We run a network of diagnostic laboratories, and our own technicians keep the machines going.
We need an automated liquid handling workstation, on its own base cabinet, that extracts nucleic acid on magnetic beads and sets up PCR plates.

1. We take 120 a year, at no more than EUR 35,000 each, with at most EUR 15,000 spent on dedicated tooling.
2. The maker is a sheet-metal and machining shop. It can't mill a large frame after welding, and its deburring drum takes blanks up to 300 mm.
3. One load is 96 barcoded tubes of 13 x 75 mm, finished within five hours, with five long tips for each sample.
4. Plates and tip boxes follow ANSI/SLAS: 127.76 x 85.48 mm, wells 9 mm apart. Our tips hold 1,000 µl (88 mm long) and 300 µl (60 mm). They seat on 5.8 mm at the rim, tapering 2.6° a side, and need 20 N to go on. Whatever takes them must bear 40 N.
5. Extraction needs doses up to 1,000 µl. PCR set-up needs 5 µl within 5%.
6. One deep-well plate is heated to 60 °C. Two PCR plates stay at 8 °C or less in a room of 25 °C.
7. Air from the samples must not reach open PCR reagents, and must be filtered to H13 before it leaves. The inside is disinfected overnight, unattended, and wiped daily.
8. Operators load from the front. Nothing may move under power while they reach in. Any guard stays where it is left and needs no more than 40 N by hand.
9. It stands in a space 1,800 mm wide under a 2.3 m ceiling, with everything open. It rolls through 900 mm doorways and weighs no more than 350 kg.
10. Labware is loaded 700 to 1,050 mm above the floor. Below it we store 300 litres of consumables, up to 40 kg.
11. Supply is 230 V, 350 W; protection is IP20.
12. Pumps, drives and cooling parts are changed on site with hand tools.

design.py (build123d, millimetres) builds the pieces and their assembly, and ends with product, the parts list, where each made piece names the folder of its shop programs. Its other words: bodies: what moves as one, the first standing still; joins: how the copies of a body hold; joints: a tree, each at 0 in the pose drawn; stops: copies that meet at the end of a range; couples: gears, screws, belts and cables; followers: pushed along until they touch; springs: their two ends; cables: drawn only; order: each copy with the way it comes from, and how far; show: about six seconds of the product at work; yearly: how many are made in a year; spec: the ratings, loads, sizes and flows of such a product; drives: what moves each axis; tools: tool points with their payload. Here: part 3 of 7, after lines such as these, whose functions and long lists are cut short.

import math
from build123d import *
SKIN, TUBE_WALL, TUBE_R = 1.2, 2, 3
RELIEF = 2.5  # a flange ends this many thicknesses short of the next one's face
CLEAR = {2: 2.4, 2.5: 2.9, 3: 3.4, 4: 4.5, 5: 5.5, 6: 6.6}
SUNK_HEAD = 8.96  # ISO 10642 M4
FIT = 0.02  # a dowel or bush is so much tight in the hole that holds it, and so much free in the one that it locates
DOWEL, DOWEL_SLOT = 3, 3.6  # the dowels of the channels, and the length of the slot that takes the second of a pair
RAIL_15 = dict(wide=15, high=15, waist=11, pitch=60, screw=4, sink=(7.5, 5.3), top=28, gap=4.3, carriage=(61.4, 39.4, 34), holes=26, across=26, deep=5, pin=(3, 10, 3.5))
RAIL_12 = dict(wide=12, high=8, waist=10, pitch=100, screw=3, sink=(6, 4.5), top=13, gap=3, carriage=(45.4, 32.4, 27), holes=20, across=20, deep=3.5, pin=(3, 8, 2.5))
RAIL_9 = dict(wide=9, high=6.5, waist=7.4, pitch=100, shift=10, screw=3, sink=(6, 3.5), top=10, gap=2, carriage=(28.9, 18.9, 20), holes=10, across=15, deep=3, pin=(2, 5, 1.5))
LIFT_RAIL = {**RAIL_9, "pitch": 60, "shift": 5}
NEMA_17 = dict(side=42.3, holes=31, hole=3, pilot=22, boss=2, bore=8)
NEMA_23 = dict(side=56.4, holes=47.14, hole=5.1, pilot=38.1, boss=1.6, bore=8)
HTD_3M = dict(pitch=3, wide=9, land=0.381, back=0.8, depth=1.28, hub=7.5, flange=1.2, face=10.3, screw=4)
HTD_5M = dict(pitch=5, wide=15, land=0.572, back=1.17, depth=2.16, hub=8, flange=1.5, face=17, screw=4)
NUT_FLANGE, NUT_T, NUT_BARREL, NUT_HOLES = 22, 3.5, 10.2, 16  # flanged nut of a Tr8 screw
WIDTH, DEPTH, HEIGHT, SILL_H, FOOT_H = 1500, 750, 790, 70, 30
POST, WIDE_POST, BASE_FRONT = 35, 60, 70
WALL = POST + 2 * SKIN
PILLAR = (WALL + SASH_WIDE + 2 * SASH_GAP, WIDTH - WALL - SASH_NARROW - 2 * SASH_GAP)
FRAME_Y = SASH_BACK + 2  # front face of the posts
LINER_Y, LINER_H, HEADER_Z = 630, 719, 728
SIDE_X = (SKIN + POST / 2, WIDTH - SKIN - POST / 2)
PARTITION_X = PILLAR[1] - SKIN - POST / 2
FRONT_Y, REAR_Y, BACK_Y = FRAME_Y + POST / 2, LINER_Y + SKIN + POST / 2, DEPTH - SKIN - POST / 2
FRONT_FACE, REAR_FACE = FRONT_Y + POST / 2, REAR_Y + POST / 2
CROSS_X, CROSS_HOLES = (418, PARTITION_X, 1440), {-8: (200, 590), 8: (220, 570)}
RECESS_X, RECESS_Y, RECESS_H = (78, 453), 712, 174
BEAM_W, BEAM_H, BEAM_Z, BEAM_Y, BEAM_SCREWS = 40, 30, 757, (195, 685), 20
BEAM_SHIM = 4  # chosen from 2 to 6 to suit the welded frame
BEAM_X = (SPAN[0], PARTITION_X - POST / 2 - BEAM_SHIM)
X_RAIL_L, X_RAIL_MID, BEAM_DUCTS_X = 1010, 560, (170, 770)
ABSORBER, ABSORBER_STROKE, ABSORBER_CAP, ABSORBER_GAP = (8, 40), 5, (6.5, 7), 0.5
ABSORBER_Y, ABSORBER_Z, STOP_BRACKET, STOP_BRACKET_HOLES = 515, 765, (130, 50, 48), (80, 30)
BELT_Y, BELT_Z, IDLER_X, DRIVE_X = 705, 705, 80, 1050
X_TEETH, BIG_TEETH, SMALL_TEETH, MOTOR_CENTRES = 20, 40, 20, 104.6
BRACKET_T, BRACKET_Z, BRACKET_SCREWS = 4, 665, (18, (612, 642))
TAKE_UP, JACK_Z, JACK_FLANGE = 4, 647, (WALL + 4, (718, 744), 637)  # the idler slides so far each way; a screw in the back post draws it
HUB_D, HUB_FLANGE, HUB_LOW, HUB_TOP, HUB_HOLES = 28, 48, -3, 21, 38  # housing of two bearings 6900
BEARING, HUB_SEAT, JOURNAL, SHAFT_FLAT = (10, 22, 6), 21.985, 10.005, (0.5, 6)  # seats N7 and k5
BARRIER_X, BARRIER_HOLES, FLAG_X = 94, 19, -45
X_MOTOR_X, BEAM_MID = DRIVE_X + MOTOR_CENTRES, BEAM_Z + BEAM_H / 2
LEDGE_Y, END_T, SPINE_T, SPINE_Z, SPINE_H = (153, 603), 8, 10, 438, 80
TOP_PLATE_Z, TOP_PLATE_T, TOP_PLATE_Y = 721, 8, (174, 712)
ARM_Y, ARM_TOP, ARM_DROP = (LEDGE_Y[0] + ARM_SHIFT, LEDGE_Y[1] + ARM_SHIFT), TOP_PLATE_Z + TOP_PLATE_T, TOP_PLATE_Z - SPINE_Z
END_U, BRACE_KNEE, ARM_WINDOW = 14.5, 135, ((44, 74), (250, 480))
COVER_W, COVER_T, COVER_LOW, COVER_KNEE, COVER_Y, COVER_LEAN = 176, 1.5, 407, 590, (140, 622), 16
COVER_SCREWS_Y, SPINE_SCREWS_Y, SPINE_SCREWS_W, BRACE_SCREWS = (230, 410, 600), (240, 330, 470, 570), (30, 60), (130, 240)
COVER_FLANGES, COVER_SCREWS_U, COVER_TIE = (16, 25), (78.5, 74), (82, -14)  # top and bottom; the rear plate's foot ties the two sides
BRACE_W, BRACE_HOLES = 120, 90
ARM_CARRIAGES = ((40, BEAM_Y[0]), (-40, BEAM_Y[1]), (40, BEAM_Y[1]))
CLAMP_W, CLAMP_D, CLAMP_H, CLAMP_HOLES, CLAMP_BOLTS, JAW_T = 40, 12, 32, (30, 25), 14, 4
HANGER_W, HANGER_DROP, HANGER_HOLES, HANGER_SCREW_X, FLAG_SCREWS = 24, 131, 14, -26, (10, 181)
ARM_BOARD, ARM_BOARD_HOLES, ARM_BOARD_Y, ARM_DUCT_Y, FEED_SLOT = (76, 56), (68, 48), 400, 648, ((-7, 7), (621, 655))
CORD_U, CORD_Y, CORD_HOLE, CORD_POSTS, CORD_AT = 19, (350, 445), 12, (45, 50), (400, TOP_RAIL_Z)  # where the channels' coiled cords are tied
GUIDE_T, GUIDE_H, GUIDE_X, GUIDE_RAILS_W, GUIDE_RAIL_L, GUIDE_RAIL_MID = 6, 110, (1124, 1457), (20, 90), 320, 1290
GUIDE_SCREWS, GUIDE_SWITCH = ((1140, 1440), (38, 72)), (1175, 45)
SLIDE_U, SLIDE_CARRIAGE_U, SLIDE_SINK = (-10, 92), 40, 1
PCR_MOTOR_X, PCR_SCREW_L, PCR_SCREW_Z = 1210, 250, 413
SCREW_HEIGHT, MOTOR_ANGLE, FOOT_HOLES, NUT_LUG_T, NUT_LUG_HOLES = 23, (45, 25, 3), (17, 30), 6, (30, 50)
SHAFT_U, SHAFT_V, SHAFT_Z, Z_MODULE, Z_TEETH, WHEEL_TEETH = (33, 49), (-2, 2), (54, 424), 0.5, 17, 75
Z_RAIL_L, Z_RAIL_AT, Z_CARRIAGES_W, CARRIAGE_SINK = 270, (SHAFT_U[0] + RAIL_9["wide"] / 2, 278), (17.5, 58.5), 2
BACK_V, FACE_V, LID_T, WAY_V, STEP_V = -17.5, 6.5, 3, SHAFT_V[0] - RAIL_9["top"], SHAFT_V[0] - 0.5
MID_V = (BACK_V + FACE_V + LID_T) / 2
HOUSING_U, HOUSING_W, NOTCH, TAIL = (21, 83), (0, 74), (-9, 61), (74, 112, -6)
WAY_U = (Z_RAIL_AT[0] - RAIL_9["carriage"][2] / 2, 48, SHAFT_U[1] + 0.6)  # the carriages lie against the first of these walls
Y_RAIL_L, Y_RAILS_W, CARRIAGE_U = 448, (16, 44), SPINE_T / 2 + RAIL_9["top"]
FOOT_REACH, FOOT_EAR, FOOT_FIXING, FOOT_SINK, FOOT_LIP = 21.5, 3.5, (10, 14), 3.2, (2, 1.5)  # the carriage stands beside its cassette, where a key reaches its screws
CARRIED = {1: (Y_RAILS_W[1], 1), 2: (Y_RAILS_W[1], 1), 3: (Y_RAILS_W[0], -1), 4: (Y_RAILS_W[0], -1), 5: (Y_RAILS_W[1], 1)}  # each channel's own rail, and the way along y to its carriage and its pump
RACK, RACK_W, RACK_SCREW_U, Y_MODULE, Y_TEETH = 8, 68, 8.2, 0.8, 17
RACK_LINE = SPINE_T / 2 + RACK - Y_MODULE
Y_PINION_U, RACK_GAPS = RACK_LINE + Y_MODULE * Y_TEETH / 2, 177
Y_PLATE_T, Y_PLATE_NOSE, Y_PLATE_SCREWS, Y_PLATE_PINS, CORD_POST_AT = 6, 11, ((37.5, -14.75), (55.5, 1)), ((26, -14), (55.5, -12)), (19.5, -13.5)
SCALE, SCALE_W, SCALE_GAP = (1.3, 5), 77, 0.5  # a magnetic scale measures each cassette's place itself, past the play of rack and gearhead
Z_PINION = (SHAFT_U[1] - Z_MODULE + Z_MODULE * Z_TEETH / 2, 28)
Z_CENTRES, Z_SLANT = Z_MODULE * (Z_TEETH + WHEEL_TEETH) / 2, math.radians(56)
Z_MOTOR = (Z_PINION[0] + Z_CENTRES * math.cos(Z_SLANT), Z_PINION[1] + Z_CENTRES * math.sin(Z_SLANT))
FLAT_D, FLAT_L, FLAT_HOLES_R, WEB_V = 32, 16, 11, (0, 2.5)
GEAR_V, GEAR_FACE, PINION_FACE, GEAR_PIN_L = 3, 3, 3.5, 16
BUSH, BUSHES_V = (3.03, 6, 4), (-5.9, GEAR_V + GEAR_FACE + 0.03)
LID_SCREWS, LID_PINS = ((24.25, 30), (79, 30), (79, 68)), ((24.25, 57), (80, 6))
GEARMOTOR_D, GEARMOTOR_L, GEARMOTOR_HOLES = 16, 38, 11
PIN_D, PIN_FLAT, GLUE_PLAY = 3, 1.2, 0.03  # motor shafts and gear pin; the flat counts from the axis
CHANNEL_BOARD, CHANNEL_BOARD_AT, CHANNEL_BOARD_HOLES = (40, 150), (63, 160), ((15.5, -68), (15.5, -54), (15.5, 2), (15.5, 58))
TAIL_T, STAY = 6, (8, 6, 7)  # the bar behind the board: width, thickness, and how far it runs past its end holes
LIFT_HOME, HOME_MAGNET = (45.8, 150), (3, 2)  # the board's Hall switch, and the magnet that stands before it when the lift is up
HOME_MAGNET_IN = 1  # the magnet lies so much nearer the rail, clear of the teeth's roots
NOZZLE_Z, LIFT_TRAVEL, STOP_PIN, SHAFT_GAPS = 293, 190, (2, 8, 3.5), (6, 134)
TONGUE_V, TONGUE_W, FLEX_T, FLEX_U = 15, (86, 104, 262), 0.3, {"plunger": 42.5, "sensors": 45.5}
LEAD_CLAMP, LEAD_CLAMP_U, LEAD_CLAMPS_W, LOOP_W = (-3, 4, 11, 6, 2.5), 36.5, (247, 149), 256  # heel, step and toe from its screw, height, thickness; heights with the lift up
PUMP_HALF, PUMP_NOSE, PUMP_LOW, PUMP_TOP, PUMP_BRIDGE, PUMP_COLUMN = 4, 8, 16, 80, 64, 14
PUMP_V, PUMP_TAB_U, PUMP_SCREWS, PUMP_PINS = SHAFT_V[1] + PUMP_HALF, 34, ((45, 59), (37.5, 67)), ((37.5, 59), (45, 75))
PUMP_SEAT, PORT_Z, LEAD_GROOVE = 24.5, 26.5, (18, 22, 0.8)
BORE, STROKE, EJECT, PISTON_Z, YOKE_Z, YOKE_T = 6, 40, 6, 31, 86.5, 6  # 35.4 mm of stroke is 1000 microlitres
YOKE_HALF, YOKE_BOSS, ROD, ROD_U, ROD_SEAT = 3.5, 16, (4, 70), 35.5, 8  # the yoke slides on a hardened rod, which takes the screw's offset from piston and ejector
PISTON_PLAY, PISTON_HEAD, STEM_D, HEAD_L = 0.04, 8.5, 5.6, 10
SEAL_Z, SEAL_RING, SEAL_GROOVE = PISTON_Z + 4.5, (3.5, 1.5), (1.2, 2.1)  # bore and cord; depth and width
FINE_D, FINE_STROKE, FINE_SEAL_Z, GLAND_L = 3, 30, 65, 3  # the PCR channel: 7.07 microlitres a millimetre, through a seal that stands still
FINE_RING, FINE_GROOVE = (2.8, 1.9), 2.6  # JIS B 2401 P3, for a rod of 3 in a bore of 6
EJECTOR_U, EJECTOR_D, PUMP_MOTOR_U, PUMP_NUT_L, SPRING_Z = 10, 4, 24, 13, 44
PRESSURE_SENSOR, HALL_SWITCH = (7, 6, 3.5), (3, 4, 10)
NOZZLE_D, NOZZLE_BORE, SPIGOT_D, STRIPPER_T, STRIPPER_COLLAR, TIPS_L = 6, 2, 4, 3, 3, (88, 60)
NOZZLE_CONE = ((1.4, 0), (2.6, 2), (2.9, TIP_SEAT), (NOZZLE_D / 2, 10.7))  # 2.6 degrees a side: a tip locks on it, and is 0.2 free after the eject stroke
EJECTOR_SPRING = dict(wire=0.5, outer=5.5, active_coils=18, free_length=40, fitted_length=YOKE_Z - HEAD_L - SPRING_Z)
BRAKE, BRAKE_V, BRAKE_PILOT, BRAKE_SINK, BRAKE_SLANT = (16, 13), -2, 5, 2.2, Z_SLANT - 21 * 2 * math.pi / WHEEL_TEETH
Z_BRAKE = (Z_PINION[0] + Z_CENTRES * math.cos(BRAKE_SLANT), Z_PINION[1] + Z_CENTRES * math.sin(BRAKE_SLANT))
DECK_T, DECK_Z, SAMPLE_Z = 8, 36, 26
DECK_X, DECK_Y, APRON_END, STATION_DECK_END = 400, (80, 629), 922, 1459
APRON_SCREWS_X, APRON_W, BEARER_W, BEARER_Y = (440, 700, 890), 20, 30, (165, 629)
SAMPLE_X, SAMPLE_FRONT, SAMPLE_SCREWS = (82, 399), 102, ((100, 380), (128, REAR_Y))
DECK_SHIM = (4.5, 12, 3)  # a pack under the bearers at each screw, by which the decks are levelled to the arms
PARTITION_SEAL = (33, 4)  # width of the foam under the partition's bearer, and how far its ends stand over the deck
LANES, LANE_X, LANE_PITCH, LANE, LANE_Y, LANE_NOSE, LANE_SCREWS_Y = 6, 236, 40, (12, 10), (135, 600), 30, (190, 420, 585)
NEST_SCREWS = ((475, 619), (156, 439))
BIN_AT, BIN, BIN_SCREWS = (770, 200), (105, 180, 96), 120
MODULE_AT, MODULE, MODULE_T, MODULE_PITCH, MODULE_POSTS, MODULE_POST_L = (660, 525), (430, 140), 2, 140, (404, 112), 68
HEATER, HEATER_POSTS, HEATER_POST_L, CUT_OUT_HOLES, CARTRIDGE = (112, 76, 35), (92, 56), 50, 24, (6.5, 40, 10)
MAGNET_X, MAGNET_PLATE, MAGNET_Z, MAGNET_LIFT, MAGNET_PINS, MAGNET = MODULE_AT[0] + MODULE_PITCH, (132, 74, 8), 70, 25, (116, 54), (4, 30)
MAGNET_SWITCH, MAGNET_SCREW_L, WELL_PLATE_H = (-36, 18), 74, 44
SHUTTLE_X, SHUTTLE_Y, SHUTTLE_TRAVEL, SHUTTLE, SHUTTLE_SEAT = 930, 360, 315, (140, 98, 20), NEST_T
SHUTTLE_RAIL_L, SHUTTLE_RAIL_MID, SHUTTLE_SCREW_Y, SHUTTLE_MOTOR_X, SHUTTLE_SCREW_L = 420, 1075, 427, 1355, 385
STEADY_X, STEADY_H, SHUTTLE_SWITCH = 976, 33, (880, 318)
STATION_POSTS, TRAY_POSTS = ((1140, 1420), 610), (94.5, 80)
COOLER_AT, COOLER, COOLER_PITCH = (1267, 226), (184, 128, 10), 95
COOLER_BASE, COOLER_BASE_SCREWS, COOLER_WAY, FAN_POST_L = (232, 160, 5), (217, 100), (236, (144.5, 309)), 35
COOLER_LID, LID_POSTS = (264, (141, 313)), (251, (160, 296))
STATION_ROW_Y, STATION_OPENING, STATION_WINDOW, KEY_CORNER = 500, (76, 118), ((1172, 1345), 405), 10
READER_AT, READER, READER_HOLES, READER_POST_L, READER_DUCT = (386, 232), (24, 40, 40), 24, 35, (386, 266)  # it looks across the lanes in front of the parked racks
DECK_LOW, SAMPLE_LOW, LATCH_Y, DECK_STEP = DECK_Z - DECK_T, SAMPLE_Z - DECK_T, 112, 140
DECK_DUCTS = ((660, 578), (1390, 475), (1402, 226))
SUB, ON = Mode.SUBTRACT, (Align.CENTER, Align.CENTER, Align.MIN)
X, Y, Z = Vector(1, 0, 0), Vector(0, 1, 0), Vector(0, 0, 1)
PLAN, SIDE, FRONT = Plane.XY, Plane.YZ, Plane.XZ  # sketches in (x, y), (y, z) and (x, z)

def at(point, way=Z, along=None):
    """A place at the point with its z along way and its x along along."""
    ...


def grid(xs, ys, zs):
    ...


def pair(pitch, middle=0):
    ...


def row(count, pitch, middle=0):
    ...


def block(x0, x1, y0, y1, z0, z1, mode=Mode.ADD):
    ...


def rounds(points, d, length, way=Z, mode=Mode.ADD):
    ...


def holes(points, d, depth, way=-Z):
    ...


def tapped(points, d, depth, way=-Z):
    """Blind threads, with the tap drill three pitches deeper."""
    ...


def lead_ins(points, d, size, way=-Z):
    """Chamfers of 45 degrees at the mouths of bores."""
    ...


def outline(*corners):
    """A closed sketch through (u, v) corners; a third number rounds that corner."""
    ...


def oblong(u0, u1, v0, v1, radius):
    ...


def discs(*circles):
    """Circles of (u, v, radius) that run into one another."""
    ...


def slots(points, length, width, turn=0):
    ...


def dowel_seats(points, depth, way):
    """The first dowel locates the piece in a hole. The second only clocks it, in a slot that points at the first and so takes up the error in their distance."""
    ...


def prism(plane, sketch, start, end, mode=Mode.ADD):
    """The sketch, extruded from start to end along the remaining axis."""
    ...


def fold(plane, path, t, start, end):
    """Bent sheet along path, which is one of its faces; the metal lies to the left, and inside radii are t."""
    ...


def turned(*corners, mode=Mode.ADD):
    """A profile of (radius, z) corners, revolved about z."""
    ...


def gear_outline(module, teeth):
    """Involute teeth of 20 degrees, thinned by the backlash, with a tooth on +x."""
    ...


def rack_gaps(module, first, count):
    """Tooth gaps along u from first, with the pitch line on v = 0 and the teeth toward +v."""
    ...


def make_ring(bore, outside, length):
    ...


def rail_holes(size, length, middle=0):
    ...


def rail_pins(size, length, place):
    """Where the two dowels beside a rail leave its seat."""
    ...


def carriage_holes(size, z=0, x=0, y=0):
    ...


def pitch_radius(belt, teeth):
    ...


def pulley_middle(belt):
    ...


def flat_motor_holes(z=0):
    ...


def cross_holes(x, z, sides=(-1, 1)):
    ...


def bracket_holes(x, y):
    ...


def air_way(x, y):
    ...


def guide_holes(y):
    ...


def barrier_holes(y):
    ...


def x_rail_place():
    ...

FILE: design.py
def make_x_beam():
    with BuildPart() as beam:
        block(*BEAM_X, *pair(BEAM_W), BEAM_Z, BEAM_Z + BEAM_H)
        tapped(grid(rail_holes(RAIL_15, X_RAIL_L, X_RAIL_MID), 0, BEAM_Z), 4, 8, Z)
        for x, way in zip(BEAM_X, (X, -X)):
            tapped(grid(x, pair(BEAM_SCREWS), BEAM_MID), 6, 16, way)
        tapped(barrier_holes(-BEAM_W / 2), 3, 7, Y)
        holes(grid(BEAM_DUCTS_X, -BEAM_W / 2, BEAM_MID), 10, BEAM_W, Y)
        holes(rail_pins(RAIL_15, X_RAIL_L, x_rail_place()), 3 - FIT, 9, Z)
    return beam.part


def make_beam_shim():
    with BuildPart() as shim:
        prism(SIDE, oblong(*pair(BEAM_W), *pair(BEAM_H - 2), 2), 0, BEAM_SHIM)
        holes(grid(0, pair(BEAM_SCREWS), 0), CLEAR[6], BEAM_SHIM, X)
    return shim.part


def hub_holes(x, y, z):
    return grid(pair(HUB_HOLES, x), y, z) + grid(x, pair(HUB_HOLES, y), z)


def shelf(left, right, post_x, play):
    """An angle on a rear post; slots give it play along the belt."""
    fold(SIDE, [(BELT_Y + 32, BRACKET_Z), (REAR_FACE, BRACKET_Z), (REAR_FACE, BRACKET_SCREWS[1][0] - 12)], BRACKET_T, left, right)
    prism(FRONT, slots([(x, z) for x, _, z in bracket_holes(post_x, 0)], CLEAR[4] + play, CLEAR[4]), REAR_FACE, REAR_FACE + BRACKET_T, SUB)


def hub_seat(x):
    holes([(x, BELT_Y, BRACKET_Z)], HUB_D + 0.3, BRACKET_T)
    holes(hub_holes(x, BELT_Y, BRACKET_Z), 4, BRACKET_T)


def make_idler_bracket():
    face, (front, back), low = JACK_FLANGE
    with BuildPart() as bracket:
        shelf(SKIN + TAKE_UP + 0.3, IDLER_X + 30, SIDE_X[0], 2 * TAKE_UP)
        block(0, face + 3 * BRACKET_T, BACK_Y - POST / 2 - 4, DEPTH, 0, HEIGHT, SUB)
        fold(FRONT, [(IDLER_X + 30, BRACKET_Z), (face, BRACKET_Z), (face, low)], BRACKET_T, front, back)
        holes([(face, BACK_Y, JACK_Z)], CLEAR[4] + 1, BRACKET_T, X)
        hub_seat(IDLER_X)
    return bracket.part


def motor_holes(size, x=0, y=0, z=0):
    return grid(pair(size["holes"], x), pair(size["holes"], y), z)


def make_drive_bracket():
    with BuildPart() as bracket:
        shelf(DRIVE_X - 30, X_MOTOR_X + 34, PARTITION_X, 1)
        hub_seat(DRIVE_X)
        holes([(X_MOTOR_X, BELT_Y, BRACKET_Z)], NEMA_23["pilot"] + 1.4, BRACKET_T)  # with play, to tension the belt
        holes(motor_holes(NEMA_23, X_MOTOR_X, BELT_Y, BRACKET_Z), 4, BRACKET_T)
    return bracket.part


def make_bearing_hub():
    seat, wide = HUB_SEAT, BEARING[2]
    r, flange, bore = HUB_D / 2, HUB_FLANGE / 2, seat / 2
    with BuildPart() as hub:
        turned((bore, HUB_LOW), (r, HUB_LOW), (r, 0), (flange, 0), (flange, 4), (r, 4), (r, HUB_TOP), (bore, HUB_TOP), (bore, HUB_TOP - wide),
               (bore - 2, HUB_TOP - wide), (bore - 2, HUB_LOW + wide), (bore, HUB_LOW + wide))
        lead_ins([(0, 0, HUB_TOP)], seat, 0.5)
        lead_ins([(0, 0, HUB_LOW)], seat, 0.5, Z)
        holes(hub_holes(0, 0, 4), CLEAR[4], 4)
    return hub.part


def shaft_top():
    return HUB_TOP + 1 + 2 * pulley_middle(HTD_5M) - HTD_5M["hub"]


def set_screw_heights():
    return (HUB_LOW - 1 - HTD_3M["hub"] / 2, HUB_TOP + 1 + HTD_5M["hub"] / 2)


def make_jackshaft():
    r, low, top = JOURNAL / 2, HUB_LOW - 21, shaft_top()
    with BuildPart() as shaft:
        turned((0, low), (r - 0.5, low), (r, low + 0.5), (r, top - 0.5), (r - 0.5, top), (0, top))
        for z in set_screw_heights():
            block(BEARING[0] / 2 - SHAFT_FLAT[0], r + 1, -r, r, *pair(SHAFT_FLAT[1], z), SUB)
    return shaft.part


def make_idler_shaft():
    r, low, top = JOURNAL / 2, HUB_LOW - 3, shaft_top()
    with BuildPart() as shaft:
        turned((0, low), (6, low), (6.5, low + 0.5), (6.5, HUB_LOW), (r, HUB_LOW), (r, top - 0.5), (r - 0.5, top), (0, top))
    return shaft.part


def clamp_holes(y):
    return grid(pair(CLAMP_HOLES[0]), y, pair(CLAMP_HOLES[1]))


def make_belt_clamp():
    """The belt's back lies on y = 0, its middle on z = 0."""
    with BuildPart() as clamp:
        block(*pair(CLAMP_W), -CLAMP_D, 0, *pair(CLAMP_H))
        holes(clamp_holes(0), 3, CLAMP_D, -Y)
        holes(grid(pair(CLAMP_BOLTS), -CLAMP_D / 2, CLAMP_H / 2), CLEAR[4], CLAMP_H)
    return clamp.part


def make_belt_jaw():
    """Its slots take the belt's teeth; its two lands seat on the clamp, above and below the belt."""
    band = HTD_5M["back"] + HTD_5M["land"]
    with BuildPart() as jaw:
        block(*pair(CLAMP_W), -band, JAW_T, *pair(CLAMP_H - 1))
        block(*pair(CLAMP_W), -band, 0, *pair(HTD_5M["wide"] + 5), SUB)
        prism(FRONT, slots([(x, 0) for x in row(7, HTD_5M["pitch"])], HTD_5M["wide"] + 4, 3.4, 90), 0, HTD_5M["depth"], SUB)
        holes(clamp_holes(-band), CLEAR[3], JAW_T + band, Y)
    return jaw.part


# ---------------------------------------------------------------- arms
def belt_back():
    return BELT_Y - pitch_radius(HTD_5M, X_TEETH) - HTD_5M["back"]


def arm_board_holes(z):
    return grid(pair(ARM_BOARD_HOLES[0]), pair(ARM_BOARD_HOLES[1], ARM_BOARD_Y), z)


def hanger_holes(z):
    return grid(HANGER_SCREW_X, pair(HANGER_HOLES, ARM_DUCT_Y), z)


def flag_holes(z):
    return grid(pair(FLAG_SCREWS[0], FLAG_X), FLAG_SCREWS[1], z)


def cover_holes(z):
    return grid(pair(2 * COVER_SCREWS_U[0]), COVER_SCREWS_Y, z)


def cover_ties(y, z):
    return grid(pair(2 * COVER_SCREWS_U[1]), y + END_T / 2, z)


def stop_bracket_holes(z):
    return about((0, ABSORBER_Y), STOP_BRACKET_HOLES, z)


def make_stop_bracket():
    """Each ear takes a shock absorber, which is set on its thread and locked."""
    long, wide, high = STOP_BRACKET
    with BuildPart() as bracket:
        fold(FRONT, [(-long / 2, ARM_TOP + high), (-long / 2, ARM_TOP), (long / 2, ARM_TOP), (long / 2, ARM_TOP + high)], BRACKET_T, *pair(wide, ABSORBER_Y))
        holes(stop_bracket_holes(ARM_TOP), CLEAR[4], BRACKET_T, Z)
        holes([(-long / 2, ABSORBER_Y, ABSORBER_Z)], ABSORBER[0], long, X)
    return bracket.part


def make_top_plate():
    half = COVER_W / 2 - 2 * COVER_T - 0.5
    with BuildPart() as plate:
        prism(PLAN, oblong(-half, half, *TOP_PLATE_Y, 4), TOP_PLATE_Z, ARM_TOP)
        for side in (-1, 1):
            prism(PLAN, oblong(*[side * x for x in ARM_WINDOW[0]], *ARM_WINDOW[1], 8), TOP_PLATE_Z, ARM_TOP, SUB)
        for x, y in ARM_CARRIAGES:
            holes(carriage_holes(RAIL_15, ARM_TOP, x, y), CLEAR[4], TOP_PLATE_T)
        holes(grid(0, SPINE_SCREWS_Y, ARM_TOP) + grid(pair(BRACE_HOLES), ARM_Y[1] + END_T / 2, ARM_TOP), CLEAR[4], TOP_PLATE_T)
        holes(grid(pair(CLAMP_BOLTS), belt_back() - CLAMP_D / 2, ARM_TOP) + stop_bracket_holes(ARM_TOP), 4, TOP_PLATE_T)
        holes(arm_board_holes(ARM_TOP) + hanger_holes(ARM_TOP) + flag_holes(ARM_TOP) + cover_holes(ARM_TOP), 3, TOP_PLATE_T)
        prism(PLAN, oblong(*FEED_SLOT[0], *FEED_SLOT[1], 6), TOP_PLATE_Z, ARM_TOP, SUB)  # the feed cable passes the rear wall inside the plate
        holes(grid(pair(2 * CORD_U), CORD_Y, ARM_TOP), CORD_HOLE, TOP_PLATE_T)
    return plate.part


def y_rail_place(ends, side, w):
    return at((side * SPINE_T / 2, sum(ends) / 2, w), side * X, side * Y)

def y_rail_pins(ends, heights):
    """One hole takes the dowels of both sides."""
    return [p for w in heights for p in rail_pins(RAIL_9, Y_RAIL_L, y_rail_place(ends, 1, w))]


def y_rail_holes(ends, side, heights):
    return grid(side * SPINE_T / 2, [sum(ends) / 2 + side * y for y in rail_holes(RAIL_9, Y_RAIL_L)], heights)


def make_spine():
    front, back = ARM_Y
    with BuildPart() as spine:
        prism(SIDE, outline((front, 0), (back, 0), (back, ARM_DROP), (front + 60, ARM_DROP), (front + 20, SPINE_H, 10), (front, SPINE_H)), *pair(SPINE_T))
        for y in pair(176, front + 245):
            prism(SIDE, oblong(*pair(146, y), SPINE_H, ARM_DROP - 40, 20), *pair(SPINE_T), SUB)
        for side in (-1, 1):  # the rails' screws are staggered, so that those of the two sides don't meet
            holes(y_rail_holes(ARM_Y, side, Y_RAILS_W), 3, SPINE_T, -side * X)
        holes(y_rail_pins(ARM_Y, Y_RAILS_W), 2 - FIT, SPINE_T, -X)
        tapped(grid(0, SPINE_SCREWS_Y, ARM_DROP), 4, 10)
        tapped(grid(0, front, SPINE_SCREWS_W), 4, 10, Y)
        tapped(grid(0, back, SPINE_SCREWS_W + BRACE_SCREWS), 4, 10, -Y)
    return spine.part


def end_plate(corners, sides, spine_screws=SPINE_SCREWS_W):
    """A plate that takes the ends of spine and racks, and stops the carriages; it lies between y = 0 and its thickness."""
    prism(FRONT, outline(*corners), 0, END_T)
    holes(grid(0, 0, spine_screws), CLEAR[4], END_T, Y)
    for side in sides:
        holes([(side * RACK_SCREW_U, 0, RACK_W)], CLEAR[3], END_T, Y)


def front_plate(left, sides):
    end_plate([(u, w, 3) for u, w in ((left, 0), (END_U, 0), (END_U, SPINE_H), (left, SPINE_H))], sides)


def make_front_plate():
    with BuildPart() as plate:
        front_plate(-END_U, (-1, 1))
    return plate.part


def make_pcr_front_plate():
    with BuildPart() as plate:
        front_plate(SLIDE_U[0], (1,))
    return plate.part


def make_rear_plate():
    """Its foot passes under the cassettes, and holds the cover's lower rear corners."""
    (reach, top), low = COVER_TIE, COVER_LOW + COVER_T - SPINE_Z
    right = [(reach, low, 2), (reach, top, 3), (END_U, top, 8), (END_U, BRACE_KNEE, 20), (BRACE_W / 2, ARM_DROP - 30, 20), (BRACE_W / 2, ARM_DROP)]
    with BuildPart() as plate:
        end_plate(right + [(-u, *rest) for u, *rest in right[::-1]], (-1, 1), SPINE_SCREWS_W + BRACE_SCREWS)
        tapped(grid(pair(BRACE_HOLES), END_T / 2, ARM_DROP), 4, 10)
        tapped(cover_ties(0, low), 3, 8, Z)
    return plate.part


def slide_holes(y):
    return grid(pair(RAIL_12["holes"], SLIDE_CARRIAGE_U), y, [w for middle in GUIDE_RAILS_W for w in pair(RAIL_12["holes"], middle)])


def make_slide_plate():
    left, right = SLIDE_U
    with BuildPart() as plate:
        end_plate([(left, 0, 3), (right, 0), (right, GUIDE_H, 3), (left, GUIDE_H, 3)], (1,))
        holes(slide_holes(0), CLEAR[3], END_T, Y)
        holes(slide_holes(0), 6, SLIDE_SINK, Y)
        tapped(grid(right, END_T / 2, NUT_LUG_HOLES), 4, 8, -X)
    return plate.part


def make_pcr_beam():
    with BuildPart() as beam:
        block(*pair(SPINE_T), *LEDGE_Y, 0, SPINE_H)
        for y, way in zip(LEDGE_Y, (Y, -Y)):
            tapped(grid(0, y, SPINE_SCREWS_W), 4, 10, way)
        holes(y_rail_holes(LEDGE_Y, 1, CARRIED[5][0]), 3, SPINE_T, -X)
        holes(y_rail_pins(LEDGE_Y, CARRIED[5][:1]), 2 - FIT, SPINE_T, -X)
    return beam.part


def make_y_rack():
    half, low = (LEDGE_Y[1] - LEDGE_Y[0]) / 2, SPINE_T / 2
    with BuildPart() as rack:
        block(low, low + RACK, -half, half, *pair(RACK))
        gaps = rack_gaps(Y_MODULE, -(RACK_GAPS - 1) / 2 * math.pi * Y_MODULE, RACK_GAPS)
        prism(PLAN, Pos(RACK_LINE, 0) * Rot(0, 0, -90) * gaps, *pair(RACK), SUB)
        for side in (-1, 1):
            tapped([(RACK_SCREW_U, side * half, 0)], 3, 6, -side * Y)
    return rack.part


def cover_front():
    return [(COVER_Y[0] + COVER_LEAN, HEADER_Z), (COVER_Y[0], COVER_KNEE), (COVER_Y[0], COVER_LOW)]


def make_arm_cover_front():
    with BuildPart() as cover:
        fold(SIDE, cover_front(), COVER_T, *pair(COVER_W - 2 * COVER_T))
    return cover.part


def make_arm_cover_side():
    """The right one. Its flanges keep it flat, 3.5 from the cassettes; the upper lies on the top plate, the lower under the rear plate's foot."""
    half, top, short, (upper, lower) = COVER_W / 2, ARM_TOP + COVER_T, RELIEF * COVER_T, COVER_FLANGES
    ((lean, _), knee, _), (front, back) = cover_front(), COVER_Y
    with BuildPart() as cover:
        prism(SIDE, outline((lean, top - short), knee, (front, COVER_LOW + short), (back, COVER_LOW + short), (back, top - short)), half - COVER_T, half)
        fold(FRONT, [(half, top - short), (half, top), (half - upper, top)], COVER_T, lean + short, back)
        fold(FRONT, [(half - lower, COVER_LOW), (half, COVER_LOW), (half, COVER_LOW + short)], COVER_T, front + COVER_T, back)
        holes(cover_holes(top), CLEAR[3], COVER_T)
        holes(cover_ties(ARM_Y[1], COVER_LOW), CLEAR[3], COVER_T, Z)
    return cover.part


def make_left_arm_cover_side():
    return mirror(make_arm_cover_side(), SIDE)


def make_home_flag():
    front = BEAM_Y[0] - BEAM_W / 2 - 8 - COVER_T / 2
    with BuildPart() as flag:
        fold(SIDE, [(front, BEAM_Z - 4), (front, ARM_TOP), (FLAG_SCREWS[1] + 6, ARM_TOP)], COVER_T, *pair(20, FLAG_X))
        holes(flag_holes(ARM_TOP), CLEAR[3], COVER_T, Z)
    return flag.part


def make_chain_hanger():
    low = TOP_PLATE_Z - HANGER_DROP
    with BuildPart() as hanger:
        fold(FRONT, [(26, low + 2), (-10, low + 2), (-10, TOP_PLATE_Z), (HANGER_SCREW_X - 8, TOP_PLATE_Z)], 2, *pair(HANGER_W, ARM_DUCT_Y))
        holes(hanger_holes(TOP_PLATE_Z), CLEAR[3], 2)
        holes(grid(17, pair(HANGER_HOLES, ARM_DUCT_Y), low + 2), CLEAR[3], 2)  # for a cable tie
    return hanger.part


def guide_rail_holes(y):
    return grid(rail_holes(RAIL_12, GUIDE_RAIL_L, GUIDE_RAIL_MID), y, [SPINE_Z + w for w in GUIDE_RAILS_W])


def guide_rail_place(w):
    return at((GUIDE_RAIL_MID, LINER_Y - GUIDE_T, SPINE_Z + w), -Y)


def make_guide_plate():
    front = LINER_Y - GUIDE_T
    with BuildPart() as plate:
        prism(FRONT, oblong(*GUIDE_X, SPINE_Z, SPINE_Z + GUIDE_H, 4), front, LINER_Y)
        holes(guide_rail_holes(front), 3, GUIDE_T, Y)
        holes(rail_pins(RAIL_12, GUIDE_RAIL_L, guide_rail_place(GUIDE_RAILS_W[0])), 3 - FIT, GUIDE_T, Y)
        holes(guide_holes(front), 4, GUIDE_T, Y)
        holes([(GUIDE_SWITCH[0], front, SPINE_Z + GUIDE_SWITCH[1])], 8, GUIDE_T, Y)
    return plate.part


def make_nut_lug():
    """The lead screw's axis is the origin."""
    step, top = SPINE_Z - PCR_SCREW_Z - 4, SPINE_Z - PCR_SCREW_Z + NUT_LUG_HOLES[1] + 8
    right = [(12, -14, 3), (12, step - 6, 3), (6, step, 3), (6, top, 3)]
    with BuildPart() as lug:
        prism(SIDE, outline(*right, *[(-y, *rest) for y, *rest in right[::-1]]), 0, NUT_LUG_T)
        holes([(0, 0, 0)], NUT_BARREL + 0.1, NUT_LUG_T, X)
        holes(grid(0, pair(NUT_HOLES), 0), 3, NUT_LUG_T, X)
        holes(grid(0, 0, [SPINE_Z - PCR_SCREW_Z + w for w in NUT_LUG_HOLES]), CLEAR[4], NUT_LUG_T, X)
    return lug.part


def make_motor_bracket():
    """An angle for a 42 mm stepper: the flange lies on z = 0, the foot's seat at -x."""
    high, foot, t = MOTOR_ANGLE
    seat = -SCREW_HEIGHT
    with BuildPart() as bracket:
        prism(FRONT, outline((seat, 0), (seat + high, 0), (seat + high, t), (seat + t, t), (seat + t, foot), (seat, foot)), *pair(44))
        holes([(0, 0, 0)], NEMA_17["pilot"] + 0.5, t, Z)
        holes(motor_holes(NEMA_17), CLEAR[3], t, Z)
        holes(grid(seat, pair(FOOT_HOLES[1]), FOOT_HOLES[0]), CLEAR[4], t, X)
    return bracket.part


# ---------------------------------------------------------------- pipetting channel: u along x, v along y, w along z
def round_wheel(centre, slant, v):
    """A place beside the Z wheel, with its x pointing away from it."""
    return at((centre[0], v, centre[1]), Y, Vector(math.cos(slant), 0, math.sin(slant)))


def z_motor_place(v):
    return round_wheel(Z_MOTOR, Z_SLANT, v)


def brake_place(v):
    return round_wheel(Z_BRAKE, BRAKE_SLANT, v)


def brake_holes(v):
    return [tuple((brake_place(v) * Pos(p)).position) for p in grid(0, pair(GEARMOTOR_HOLES), 0)]


def z_motor_holes(v):
    return [tuple((z_motor_place(v) * Pos(p)).position) for p in flat_motor_holes()]


def channel_board_holes(v):
    return [(CHANNEL_BOARD_AT[0] + u, v, CHANNEL_BOARD_AT[1] + w) for u, w in CHANNEL_BOARD_HOLES]


def on_face(places, v):
    return [(u, v, w) for u, w in places]


def on_top(places, w):
    return [(u, v, w) for u, v in places]


def diagonal(us, ws, way):
    """Opposite corners of a rectangle: two screws stand on one diagonal, and two dowels on the other."""
    return list(zip(us, ws[::way]))


def foot_fixing(u, way, v=0, w=0):
    return [(u, *place) for place in diagonal(pair(FOOT_FIXING[0], v), pair(FOOT_FIXING[1], w), way)]


def z_carriage_holes(v):
    return grid(pair(RAIL_9["across"], Z_RAIL_AT[0]), v, [w for middle in Z_CARRIAGES_W for w in pair(RAIL_9["holes"], middle)])


def make_channel_housing():
    (u0, u1), (w0, w1), (tail_u, tail_w, tail_v), (datum, way, step) = HOUSING_U, HOUSING_W, TAIL, WAY_U
    thick, wall = FACE_V - BACK_V, datum - u0
    with BuildPart() as housing:
        prism(FRONT, outline((u0, w0, 2), (u1, w0, 2), (u1, tail_w, 2), (tail_u, tail_w, 2), (tail_u, w1, 3.2), (u0, w1, 2)), BACK_V, FACE_V)
        block(u0, u1, tail_v, FACE_V, w1, tail_w, SUB)
        block(u0, u1, BACK_V, tail_v - TAIL_T, w1, tail_w, SUB)
        block(u0, datum, NOTCH[0], FACE_V, NOTCH[1], w1, SUB)  # room for the Y pinion
        prism(FRONT, discs((*Z_PINION, 20), (*Z_MOTOR, 14), (*Z_BRAKE, 8.5)), WEB_V[1], FACE_V, SUB)  # gear case, greased
        block(datum, way, WAY_V, FACE_V, w0, w1, SUB)  # seat of the lift's two carriages
        block(datum, step, STEP_V, FACE_V, w0, w1, SUB)  # way of the toothed shaft
        holes(on_face([Z_PINION], STEP_V), 10.5, thick, Y)
        holes(on_face([Z_PINION], STEP_V), BUSH[1] - FIT, thick, -Y)
        holes(on_face([Z_BRAKE], BRAKE_V), BRAKE[0] + 1, thick, -Y)
        holes(on_face([Z_BRAKE], BACK_V), BRAKE_PILOT + 0.1, thick, Y)
        holes(brake_holes(WEB_V[1]), CLEAR[2], thick, -Y)
        holes(brake_holes(WEB_V[1]), 4.2, BRAKE_SINK, -Y)
        holes(on_face([Z_MOTOR], WEB_V[0]), FLAT_D + 0.8, thick, -Y)
        block(*pair(10, Z_MOTOR[0]), BACK_V, WEB_V[0], Z_MOTOR[1], w1 + 4, SUB)  # way of the motor's flat lead
        holes(on_face([Z_MOTOR], BACK_V), 10.1, thick, Y)
        holes(z_motor_holes(BACK_V), CLEAR[2], thick, Y)
        holes(z_carriage_holes(BACK_V), CLEAR[3], WAY_V - BACK_V, Y)
        holes(z_carriage_holes(BACK_V), 6.2, CARRIAGE_SINK, Y)
        for w in Y_RAILS_W:
            holes(foot_fixing(u0, 1, MID_V, w), 3, wall, X)
            holes(foot_fixing(u0, -1, MID_V, w), DOWEL - FIT, wall, X)
        tapped(on_face(LID_SCREWS, FACE_V), 3, 6, -Y)
        holes(on_face(LID_PINS, FACE_V), DOWEL - FIT, 6, -Y)
        holes(channel_board_holes(tail_v)[:2], CLEAR[3], TAIL_T, -Y)
        tapped(on_top(Y_PLATE_SCREWS, w1), 3, 7)
        holes(on_top(Y_PLATE_PINS, w1), DOWEL - FIT, 6.5)
    return housing.part


def foot_holes(u):
    return grid(u, pair(RAIL_9["holes"], FOOT_REACH), pair(RAIL_9["across"]))


def make_channel_foot():
    """Its land is dowelled to the housing's edge; its ear lies on the carriage, with a lip against the carriage's side, and passes under the next cassette."""
    half, side, thick, (lip, deep) = FACE_V - MID_V, RAIL_9["carriage"][2] / 2, HOUSING_U[0] - CARRIAGE_U, FOOT_LIP
    with BuildPart() as foot:
        prism(SIDE, oblong(-half, FOOT_REACH + 9, -side - lip, side + lip, 1), CARRIAGE_U, HOUSING_U[0])
        block(CARRIAGE_U - deep, CARRIAGE_U, *pair(16, FOOT_REACH), side, side + lip)
        block(CARRIAGE_U + FOOT_EAR, HOUSING_U[0], half, 2 * FOOT_REACH, *pair(4 * side), SUB)
        holes(foot_holes(CARRIAGE_U), CLEAR[3], FOOT_EAR, X)
        holes(foot_fixing(CARRIAGE_U, 1), CLEAR[3], thick, X)
        holes(foot_fixing(CARRIAGE_U, 1), 6, FOOT_SINK, X)
        dowel_seats(foot_fixing(CARRIAGE_U, -1), thick, X)
    return foot.part


def make_channel_lid():
    """Its tongue stands off the toothed shaft, and backs the flex circuit's loop."""
    (u0, u1), (w0, w1), step_u, step_w = HOUSING_U, HOUSING_W, WAY_U[0] + 2, NOTCH[1]
    near, far, (knee, rise, top) = FACE_V + LID_T, TONGUE_V + LID_T, TONGUE_W
    with BuildPart() as lid:
        prism(FRONT, outline((u0, w0, 2), (u1, w0, 2), (u1, w1 - 0.5, 2), (step_u, w1 - 0.5, 2), (step_u, step_w, 2), (u0, step_w, 2)), FACE_V, FACE_V + LID_T)
        fold(SIDE, [(near, w1 - 0.5), (near, knee), (far, rise), (far, top)], LID_T, *SHAFT_U)
        holes([(LEAD_CLAMP_U, TONGUE_V, LEAD_CLAMPS_W[1])], 2.5, LID_T, Y)
        holes(on_face(LID_SCREWS, FACE_V), CLEAR[3], LID_T, Y)
        dowel_seats(on_face(LID_PINS, FACE_V), LID_T, Y)
        holes(on_face([Z_PINION], FACE_V), BUSH[1] - FIT, LID_T, Y)
    return lid.part


def make_lead_clamp():
    """Its heel seats on z = 0 round its screw; its toe presses the flex circuit."""
    heel, step, toe, high, thick = LEAD_CLAMP
    with BuildPart() as clamp:
        prism(PLAN, oblong(heel, toe, *pair(high), 1), 0, thick)
        block(step, toe, *pair(high), 0, FLEX_T, SUB)
        holes([(0, 0, thick)], CLEAR[2.5], thick)
    return clamp.part


def make_board_stay():
    """It lies behind the housing's tail, and backs the board where its plugs are pushed in."""
    (wide, thick, end), face = STAY, TAIL[2] - TAIL_T
    places = channel_board_holes(face)
    with BuildPart() as stay:
        block(*pair(wide, places[0][0]), face - thick, face, places[0][2] - end, places[-1][2] + end)
        holes(places, 3, thick, -Y)
    return stay.part


def y_motor_holes(z):
    return grid(Y_PINION_U, pair(GEARMOTOR_HOLES), z)


def make_y_motor_plate():
    """It reaches round the back of the toothed shaft, whose two stop pins meet it just past the ends of the lift's travel."""
    half, heel, back, (left, right), end = GEARMOTOR_D / 2 + 1, END_U + 1, SHAFT_V[0] - RAIL_9["high"] - 1, (SHAFT_U[0] - 1, SHAFT_U[1] + 1.5), 60
    with BuildPart() as plate:
        prism(PLAN, outline((Y_PLATE_NOSE, -half, 1), (heel, -half, 1), (heel, BACK_V, 2), (end, BACK_V, 2), (end, FACE_V, 2), (right, FACE_V, 2), (right, back, 1), (left, back, 1), (left, half, 2),
                            (Y_PLATE_NOSE, half, 1)), 0, Y_PLATE_T)
        holes([(Y_PINION_U, 0, 0)], 4.5, Y_PLATE_T, Z)
        holes([(Y_PINION_U, 0, Y_PLATE_T)], 6.1, 2)
        holes(y_motor_holes(0), CLEAR[2], Y_PLATE_T, Z)
        holes(y_motor_holes(0), 4.2, 2.5, Z)
        holes(on_top(Y_PLATE_SCREWS, 0), CLEAR[3], Y_PLATE_T, Z)
        dowel_seats(on_top(Y_PLATE_PINS, 0), Y_PLATE_T, Z)
        holes(on_top([CORD_POST_AT], 0), 3, Y_PLATE_T, Z)
    return plate.part


def read_head():
    return (Y_PLATE_NOSE - SPINE_T / 2 - SCALE[0] - SCALE_GAP, 14, Y_PLATE_T)


def gear(module, teeth, face, on_motor=False):
    """It is pressed on the gear pin, or bonded on a motor's shaft with its flat."""
    prism(PLAN, gear_outline(module, teeth), 0, face)
    holes([(0, 0, 0)], PIN_D + GLUE_PLAY if on_motor else PIN_D - 0.02, face, Z)
    if on_motor:
        block(PIN_FLAT + GLUE_PLAY / 2, PIN_D / 2 + 0.1, *pair(2), 0, face)


def make_y_pinion():
    with BuildPart() as pinion:
        gear(Y_MODULE, Y_TEETH, RACK - 1, True)
    return pinion.part


def make_motor_pinion():
    with BuildPart() as pinion:
        gear(Z_MODULE, Z_TEETH, GEAR_FACE, True)
    return pinion.part


def make_z_pinion():
    with BuildPart() as pinion:
        gear(Z_MODULE, Z_TEETH, PINION_FACE)
    return pinion.part


def make_z_wheel():
    with BuildPart() as wheel:
        gear(Z_MODULE, WHEEL_TEETH, GEAR_FACE)
    return wheel.part


def first_shaft_gap():
    """Its height over the nozzle; raised, a gap faces the pinion."""
    return SPINE_Z + Z_PINION[1] - NOZZLE_Z - SHAFT_GAPS[0] * math.pi * Z_MODULE


def z_rail_place():
    return at((Z_RAIL_AT[0], SHAFT_V[0], Z_RAIL_AT[1]), -Y, Z)


def shaft_clamp():
    return (LEAD_CLAMP_U, SHAFT_V[1], SPINE_Z - NOZZLE_Z + LEAD_CLAMPS_W[0])


def stop_pins(u):
    """With the lift up, the lower one stands 1 under the Y motor plate."""
    under = SPINE_Z - NOZZLE_Z + HOUSING_W[1] - STOP_PIN[0] / 2 - 1
    return grid(u, 0, (under, under + LIFT_TRAVEL + Y_PLATE_T + STOP_PIN[0] + 2))


def home_magnet(v):
    return (LIFT_HOME[0] - HOME_MAGNET_IN, v, SPINE_Z - NOZZLE_Z + LIFT_HOME[1])


def make_toothed_shaft():
    """Heights count from the nozzle's end, as on the pump. The profile rail on its back guides it, so its teeth touch only the pinion."""
    back, thick = SHAFT_V[0], SHAFT_V[1] - SHAFT_V[0]
    with BuildPart() as shaft:
        block(*SHAFT_U, *SHAFT_V, *SHAFT_Z)
        gaps = rack_gaps(Z_MODULE, -first_shaft_gap() - (SHAFT_GAPS[1] - 1) * math.pi * Z_MODULE, SHAFT_GAPS[1])
        prism(FRONT, Pos(SHAFT_U[1] - Z_MODULE, 0) * Rot(0, 0, -90) * gaps, *SHAFT_V, SUB)
        holes(on_face(PUMP_SCREWS, back) + grid(Z_RAIL_AT[0], back, rail_holes(LIFT_RAIL, Z_RAIL_L, Z_RAIL_AT[1])), 3, thick, Y)
        holes(on_face(PUMP_PINS, back), DOWEL - FIT, thick, Y)
        holes([shaft_clamp()], 2.5, thick, -Y)
        holes(rail_pins(LIFT_RAIL, Z_RAIL_L, z_rail_place()), 2 - FIT, thick, Y)
        holes(stop_pins(SHAFT_U[0]), STOP_PIN[0] - FIT, 6, X)
        holes([home_magnet(back)], HOME_MAGNET[0] + 0.1, thick, Y)
    return shaft.part


def make_pump_body():
    screws = grid(pair(GEARMOTOR_HOLES, PUMP_MOTOR_U), 0, PUMP_TOP)
    bridge, low = PUMP_TOP - PUMP_BRIDGE, SHAFT_Z[0]
    with BuildPart() as body:
        prism(FRONT, outline((-PUMP_NOSE, PUMP_LOW), (PUMP_COLUMN, PUMP_LOW), (PUMP_COLUMN, PUMP_BRIDGE, 1.6), (PUMP_TAB_U, PUMP_BRIDGE, 1.6), (PUMP_TAB_U, low, 1), (SHAFT_U[1], low, 1),
                             (SHAFT_U[1], PUMP_TOP, 1), (-PUMP_NOSE, PUMP_TOP)), -PUMP_HALF, PUMP_HALF)
        block(-PUMP_NOSE, PUMP_COLUMN, PUMP_HALF - LEAD_GROOVE[2], PUMP_HALF, *LEAD_GROOVE[:2], SUB)  # the sensors' flat lead lies here
        holes(on_face(PUMP_SCREWS, PUMP_HALF), CLEAR[3], 2 * PUMP_HALF, -Y)
        dowel_seats(on_face(PUMP_PINS, PUMP_HALF), 2 * PUMP_HALF, -Y)
        holes([(ROD_U, 0, PUMP_TOP)], ROD[0] - FIT, ROD_SEAT + 1)
        holes([(0, 0, PUMP_TOP)], BORE, PUMP_TOP - PUMP_SEAT)
        lead_ins([(0, 0, PUMP_TOP)], BORE, 0.4)
        holes([(0, 0, PUMP_LOW)], SPIGOT_D + GLUE_PLAY, PUMP_SEAT - PUMP_LOW, Z)
        holes([(-PUMP_NOSE, 0, PORT_Z)], 3, PUMP_NOSE, X)  # port of the pressure sensor
        holes([(EJECTOR_U, 0, PUMP_TOP)], BORE, PUMP_TOP - SPRING_Z)
        holes([(EJECTOR_U, 0, PUMP_LOW)], EJECTOR_D + 0.1, SPRING_Z, Z)
        holes([(PUMP_MOTOR_U, 0, PUMP_TOP)], 4.5, bridge)
        holes([(PUMP_MOTOR_U, 0, PUMP_BRIDGE)], 6.1, 2, Z)
        holes(screws, CLEAR[2], bridge)
        holes(screws, 4.2, 3)
    return body.part


def make_nozzle():
    r, bore, top = SPIGOT_D / 2, NOZZLE_BORE / 2, PUMP_SEAT - 0.5
    with BuildPart() as nozzle:
        turned((bore, 0), *NOZZLE_CONE, (NOZZLE_D / 2, PUMP_LOW), (r, PUMP_LOW), (r, top - 0.5), (r - 0.3, top), (bore, top))
    return nozzle.part


def make_piston():
    """Only its head touches the bore; being acetal, it wears in the wall's stead, and is changed with its ring."""
    r, seat, stem, neck = (BORE - PISTON_PLAY) / 2, BORE / 2 - SEAL_GROOVE[0], STEM_D / 2, PISTON_Z + PISTON_HEAD
    groove = pair(SEAL_GROOVE[1], SEAL_Z)
    with BuildPart() as piston:
        turned((0, PISTON_Z), (r - 0.5, PISTON_Z), (r, PISTON_Z + 0.8), (r, groove[0]), (seat, groove[0]), (seat, groove[1]), (r, groove[1]), (r, neck), (stem, neck + 0.5), (stem, YOKE_Z), (0, YOKE_Z))
        tapped([(0, 0, YOKE_Z)], 3, 7)
    return piston.part


def make_fine_plunger():
    """Its head stays clear of the pump's bore."""
    r, head, neck = FINE_D / 2, STEM_D / 2, YOKE_Z - HEAD_L
    with BuildPart() as plunger:
        turned((0, PISTON_Z), (r - 0.3, PISTON_Z), (r, PISTON_Z + 0.8), (r, neck), (head - 0.5, neck), (head, neck + 0.5), (head, YOKE_Z), (0, YOKE_Z))
        tapped([(0, 0, YOKE_Z)], 3, 7)
    return plunger.part


def make_fine_liner():
    """It narrows the PCR pump's bore, and the seal lies on its top; its neck lets the pressure through to the port."""
    r, bore, neck, top = (BORE - GLUE_PLAY) / 2, FINE_D / 2 + 0.1, PORT_Z + 2, FINE_SEAL_Z - FINE_GROOVE
    with BuildPart() as liner:
        turned((bore, PUMP_SEAT), (r - 0.5, PUMP_SEAT), (r - 0.5, neck), (r, neck), (r, top), (bore, top))
        holes([(-r, 0, PORT_Z)], 1.5, r, X)
    return liner.part


def make_gland():
    with BuildPart() as gland:
        Cylinder((BORE - GLUE_PLAY) / 2, GLAND_L, align=ON)
        holes([(0, 0, 0)], FINE_D + 0.1, GLAND_L, Z)
    return gland.part


def hall_switch_u():
    return -PUMP_NOSE - HALL_SWITCH[0] / 2


def make_yoke():
    """Bronze, with a tall boss that slides on the guide rod. The piston's screw is tightened with the piston in its bore."""
    end, boss = hall_switch_u() - 3, pair(2 * YOKE_HALF, ROD_U)
    with BuildSketch() as plan:
        add(oblong(end, boss[1], -YOKE_HALF, YOKE_HALF, 2))
        add(discs((PUMP_MOTOR_U, 0, 5.5)))
        fillet([corner for corner in plan.vertices() if abs(corner.X - PUMP_MOTOR_U) < 5 and abs(abs(corner.Y) - YOKE_HALF) < 0.01], 3.2)
    with BuildPart() as yoke:
        prism(PLAN, plan.sketch, 0, YOKE_T)
        prism(PLAN, oblong(*boss, -YOKE_HALF, YOKE_HALF, 2), YOKE_T, YOKE_BOSS)
        holes([(0, 0, 0)], CLEAR[3], YOKE_T, Z)
        holes([(PUMP_MOTOR_U, 0, 0)], 7 + GLUE_PLAY, YOKE_T, Z)
        holes([(hall_switch_u(), 0, 0)], HOME_MAGNET[0] + 0.1, YOKE_T, Z)
        holes([(ROD_U, 0, 0)], ROD[0] + GLUE_PLAY, YOKE_BOSS, Z)
    return yoke.part


def make_stop_collar():
    with BuildPart() as collar:
        rounds([(0, 0, 0)], 7, 3)
        holes([(0, 0, 0)], 4 + GLUE_PLAY, 3, Z)
    return collar.part


def make_ejector_pin():
    """The yoke presses its head; the stripper is screwed against its lower end."""
    r, head, neck = EJECTOR_D / 2, BORE / 2 - 0.1, YOKE_Z - HEAD_L
    with BuildPart() as pin:
        turned((0, PUMP_LOW), (r - 0.2, PUMP_LOW), (r, PUMP_LOW + 0.2), (r, neck), (head, neck), (head, YOKE_Z), (0, YOKE_Z))
        tapped([(0, 0, PUMP_LOW)], 2.5, 6.5, Z)
    return pin.part


def make_stripper():
    """Only its collar comes down to the tips' rims, and that over its own tip alone."""
    with BuildPart() as plate:
        prism(PLAN, slots([(EJECTOR_U / 2, 0)], EJECTOR_U + 2 * PUMP_HALF, 2 * PUMP_HALF), 0, STRIPPER_T)
        rounds([(0, 0, 0)], 2 * PUMP_HALF, STRIPPER_COLLAR, -Z)
        holes([(0, 0, STRIPPER_T)], NOZZLE_D + 0.2, STRIPPER_T + STRIPPER_COLLAR)
        holes([(EJECTOR_U, 0, 0)], CLEAR[2.5], STRIPPER_T, Z)
    return plate.part


def coil(wire, outer, fitted_length, **_):
    """The sleeve that a coil spring fills when it is fitted."""
    return make_ring(outer - 2 * wire, outer, fitted_length)


def make_ejector_spring():
    return coil(**EJECTOR_SPRING)


# ---------------------------------------------------------------- decks and modules
def countersunk(points):
    holes(points, CLEAR[4], DECK_T)
    lead_ins(points, CLEAR[4], (SUNK_HEAD - CLEAR[4]) / 2)


def apron_holes(z):
    return grid(APRON_SCREWS_X, DECK_Y[0] + APRON_W / 2, z)


def main_deck_holes():
    return apron_holes(DECK_Z) + cross_holes(CROSS_X[0], DECK_Z) + cross_holes(CROSS_X[1], DECK_Z, (-1,))


def station_deck_holes():
    return cross_holes(CROSS_X[1], DECK_Z, (1,)) + cross_holes(CROSS_X[2], DECK_Z)


def about(centre, pitches, z):
    return grid(pair(pitches[0], centre[0]), pair(pitches[1], centre[1]), z)


def bin_holes(z):
    return grid(BIN_AT[0], pair(BIN_SCREWS, BIN_AT[1]), z)


def steady_holes(z):
    return grid(STEADY_X, pair(20, SHUTTLE_SCREW_Y), z)


def shuttle_rail_holes(z):
    return grid(rail_holes(RAIL_12, SHUTTLE_RAIL_L, SHUTTLE_RAIL_MID), SHUTTLE_Y, z)


def shuttle_rail_place():
    return Pos(SHUTTLE_RAIL_MID, SHUTTLE_Y, DECK_Z)


def station_posts(z):
    """Two at the back, and six beside the tip tray and the reagent rack."""
    return grid(*STATION_POSTS, z) + grid(row(3, TRAY_POSTS[0], COOLER_AT[0]), pair(TRAY_POSTS[1], STATION_ROW_Y), z)


def lid_posts(z):
    """Four more stand round the cooler; their screws hold its lid too."""
    return grid(pair(LID_POSTS[0], COOLER_AT[0]), LID_POSTS[1], z)


def shuttle_bracket_holes(z):
    return grid(SHUTTLE_MOTOR_X - FOOT_HOLES[0], pair(FOOT_HOLES[1], SHUTTLE_SCREW_Y), z)

def make_main_deck():
    (front, back), right, magnet = DECK_Y, PARTITION_X - 0.5, (MAGNET_X, MODULE_AT[1])
    post = PARTITION_X - POST / 2 - 2
    with BuildPart() as deck:
        prism(PLAN, outline((DECK_X, front, 3), (APRON_END, front, 3), (APRON_END, DECK_STEP, 5), (post, DECK_STEP, 3), (post, BEARER_Y[0], 3), (right, BEARER_Y[0]), (right, back), (DECK_X, back)),
              DECK_LOW, DECK_Z)
        countersunk(main_deck_holes())
        holes(grid(*NEST_SCREWS, DECK_Z) + bin_holes(DECK_Z) + steady_holes(DECK_Z) + about(MODULE_AT, MODULE_POSTS, DECK_Z), 4, DECK_T)
        holes(about(MODULE_AT, HEATER_POSTS, DECK_Z), CLEAR[4], DECK_T)
        holes(rail_pins(RAIL_12, SHUTTLE_RAIL_L, shuttle_rail_place())[:1], 3 - FIT, DECK_T)
        holes([p for p in shuttle_rail_holes(DECK_Z) if p[0] < right], 3, DECK_T)
        holes([(*SHUTTLE_SWITCH, DECK_Z), (magnet[0] + MAGNET_SWITCH[0], magnet[1] + MAGNET_SWITCH[1], DECK_Z)], 8, DECK_T)
        holes([(*magnet, DECK_Z)], NEMA_17["pilot"] + 0.5, DECK_T)
        holes(motor_holes(NEMA_17, *magnet, DECK_Z), CLEAR[3], DECK_T)
        holes(about(magnet, MAGNET_PINS, DECK_Z), 5.98, DECK_T)
        holes([(*DECK_DUCTS[0], DECK_Z)], 16, DECK_T)
    return deck.part


def make_station_deck():
    left, back = PARTITION_X + 0.5, DECK_Y[1]
    with BuildPart() as deck:
        prism(PLAN, outline((left, BEARER_Y[0]), (PILLAR[1] + 2, BEARER_Y[0], 3), (PILLAR[1] + 2, DECK_STEP), (STATION_DECK_END, DECK_STEP, 3), (STATION_DECK_END, back, 3), (left, back)), DECK_LOW, DECK_Z)
        countersunk(station_deck_holes())
        holes(station_posts(DECK_Z) + lid_posts(DECK_Z) + shuttle_bracket_holes(DECK_Z) + about(COOLER_AT, COOLER_BASE_SCREWS, DECK_Z), 4, DECK_T)
        holes([p for p in shuttle_rail_holes(DECK_Z) if p[0] > left], 3, DECK_T)
        holes(rail_pins(RAIL_12, SHUTTLE_RAIL_L, shuttle_rail_place())[1:], 3 - FIT, DECK_T)
        prism(PLAN, air_way(*COOLER_AT), DECK_LOW, DECK_Z, SUB)
        holes([(x, y, DECK_Z) for x, y in DECK_DUCTS[1:]], 16, DECK_T)
    return deck.part


def lanes():
    return row(LANES, LANE_PITCH, LANE_X)


def reader_holes(z):
    return grid(READER_AT[0], pair(READER_HOLES, READER_AT[1]), z)


def make_sample_deck():
    (left, right), wall, rear, back = SAMPLE_X, WALL + 0.5, LINER_Y - 0.5, RECESS_Y - 2
    with BuildPart() as deck:
        prism(PLAN, outline((left, SAMPLE_FRONT, 3), (right, SAMPLE_FRONT, 3), (right, back, 3), (left, back, 3), (left, rear, 2), (wall, rear, 1), (wall, DECK_STEP, 1), (left, DECK_STEP, 3)), SAMPLE_LOW, SAMPLE_Z)
        countersunk(grid(*SAMPLE_SCREWS, SAMPLE_Z))
        prism(PLAN, slots([(x, LATCH_Y + 3) for x in lanes()], 26, 10), SAMPLE_LOW, SAMPLE_Z, SUB)
        holes(grid(lanes(), LANE_SCREWS_Y, SAMPLE_Z), CLEAR[4], DECK_T)
        holes(reader_holes(SAMPLE_Z), CLEAR[3], DECK_T)
        holes([(*READER_DUCT, SAMPLE_Z)], 14, DECK_T)
    return deck.part


def make_deck_bearer():
    with BuildPart() as bearer:
        block(*pair(BEARER_W), *BEARER_Y, DECK_SHIM[2], DECK_LOW)
        holes(cross_holes(0, DECK_LOW), CLEAR[4], DECK_LOW)
    return bearer.part


def make_partition_seal():
    """Closed-cell foam, as it is squeezed: it lies under the bearer, round the packs, and rises between the bearer's ends and the posts to the partition."""
    (front, back), low, (wide, over) = BEARER_Y, DECK_SHIM[2], PARTITION_SEAL
    start, end, top = FRAME_Y + WIDE_POST, REAR_FACE - POST, DECK_Z + over
    with BuildPart() as seal:
        prism(SIDE, outline((start, 0), (end, 0), (end, top), (back, top), (back, low), (front, low), (front, top), (start, top)), POST / 2 - wide, POST / 2)
        holes(cross_holes(0, low), DECK_SHIM[1] + 0.5, low)
    return seal.part


def make_apron():
    with BuildPart() as apron:
        block(DECK_X, APRON_END, DECK_Y[0], DECK_Y[0] + APRON_W, DECK_SHIM[2], DECK_LOW)
        holes(apron_holes(DECK_LOW), CLEAR[4], DECK_LOW)
    return apron.part


def make_sample_bearer():
    with BuildPart() as bearer:
        block(*SAMPLE_X, *pair(15), DECK_SHIM[2], SAMPLE_LOW)
        holes(grid(SAMPLE_SCREWS[0], 0, SAMPLE_LOW), CLEAR[4], SAMPLE_LOW)
    return bearer.part
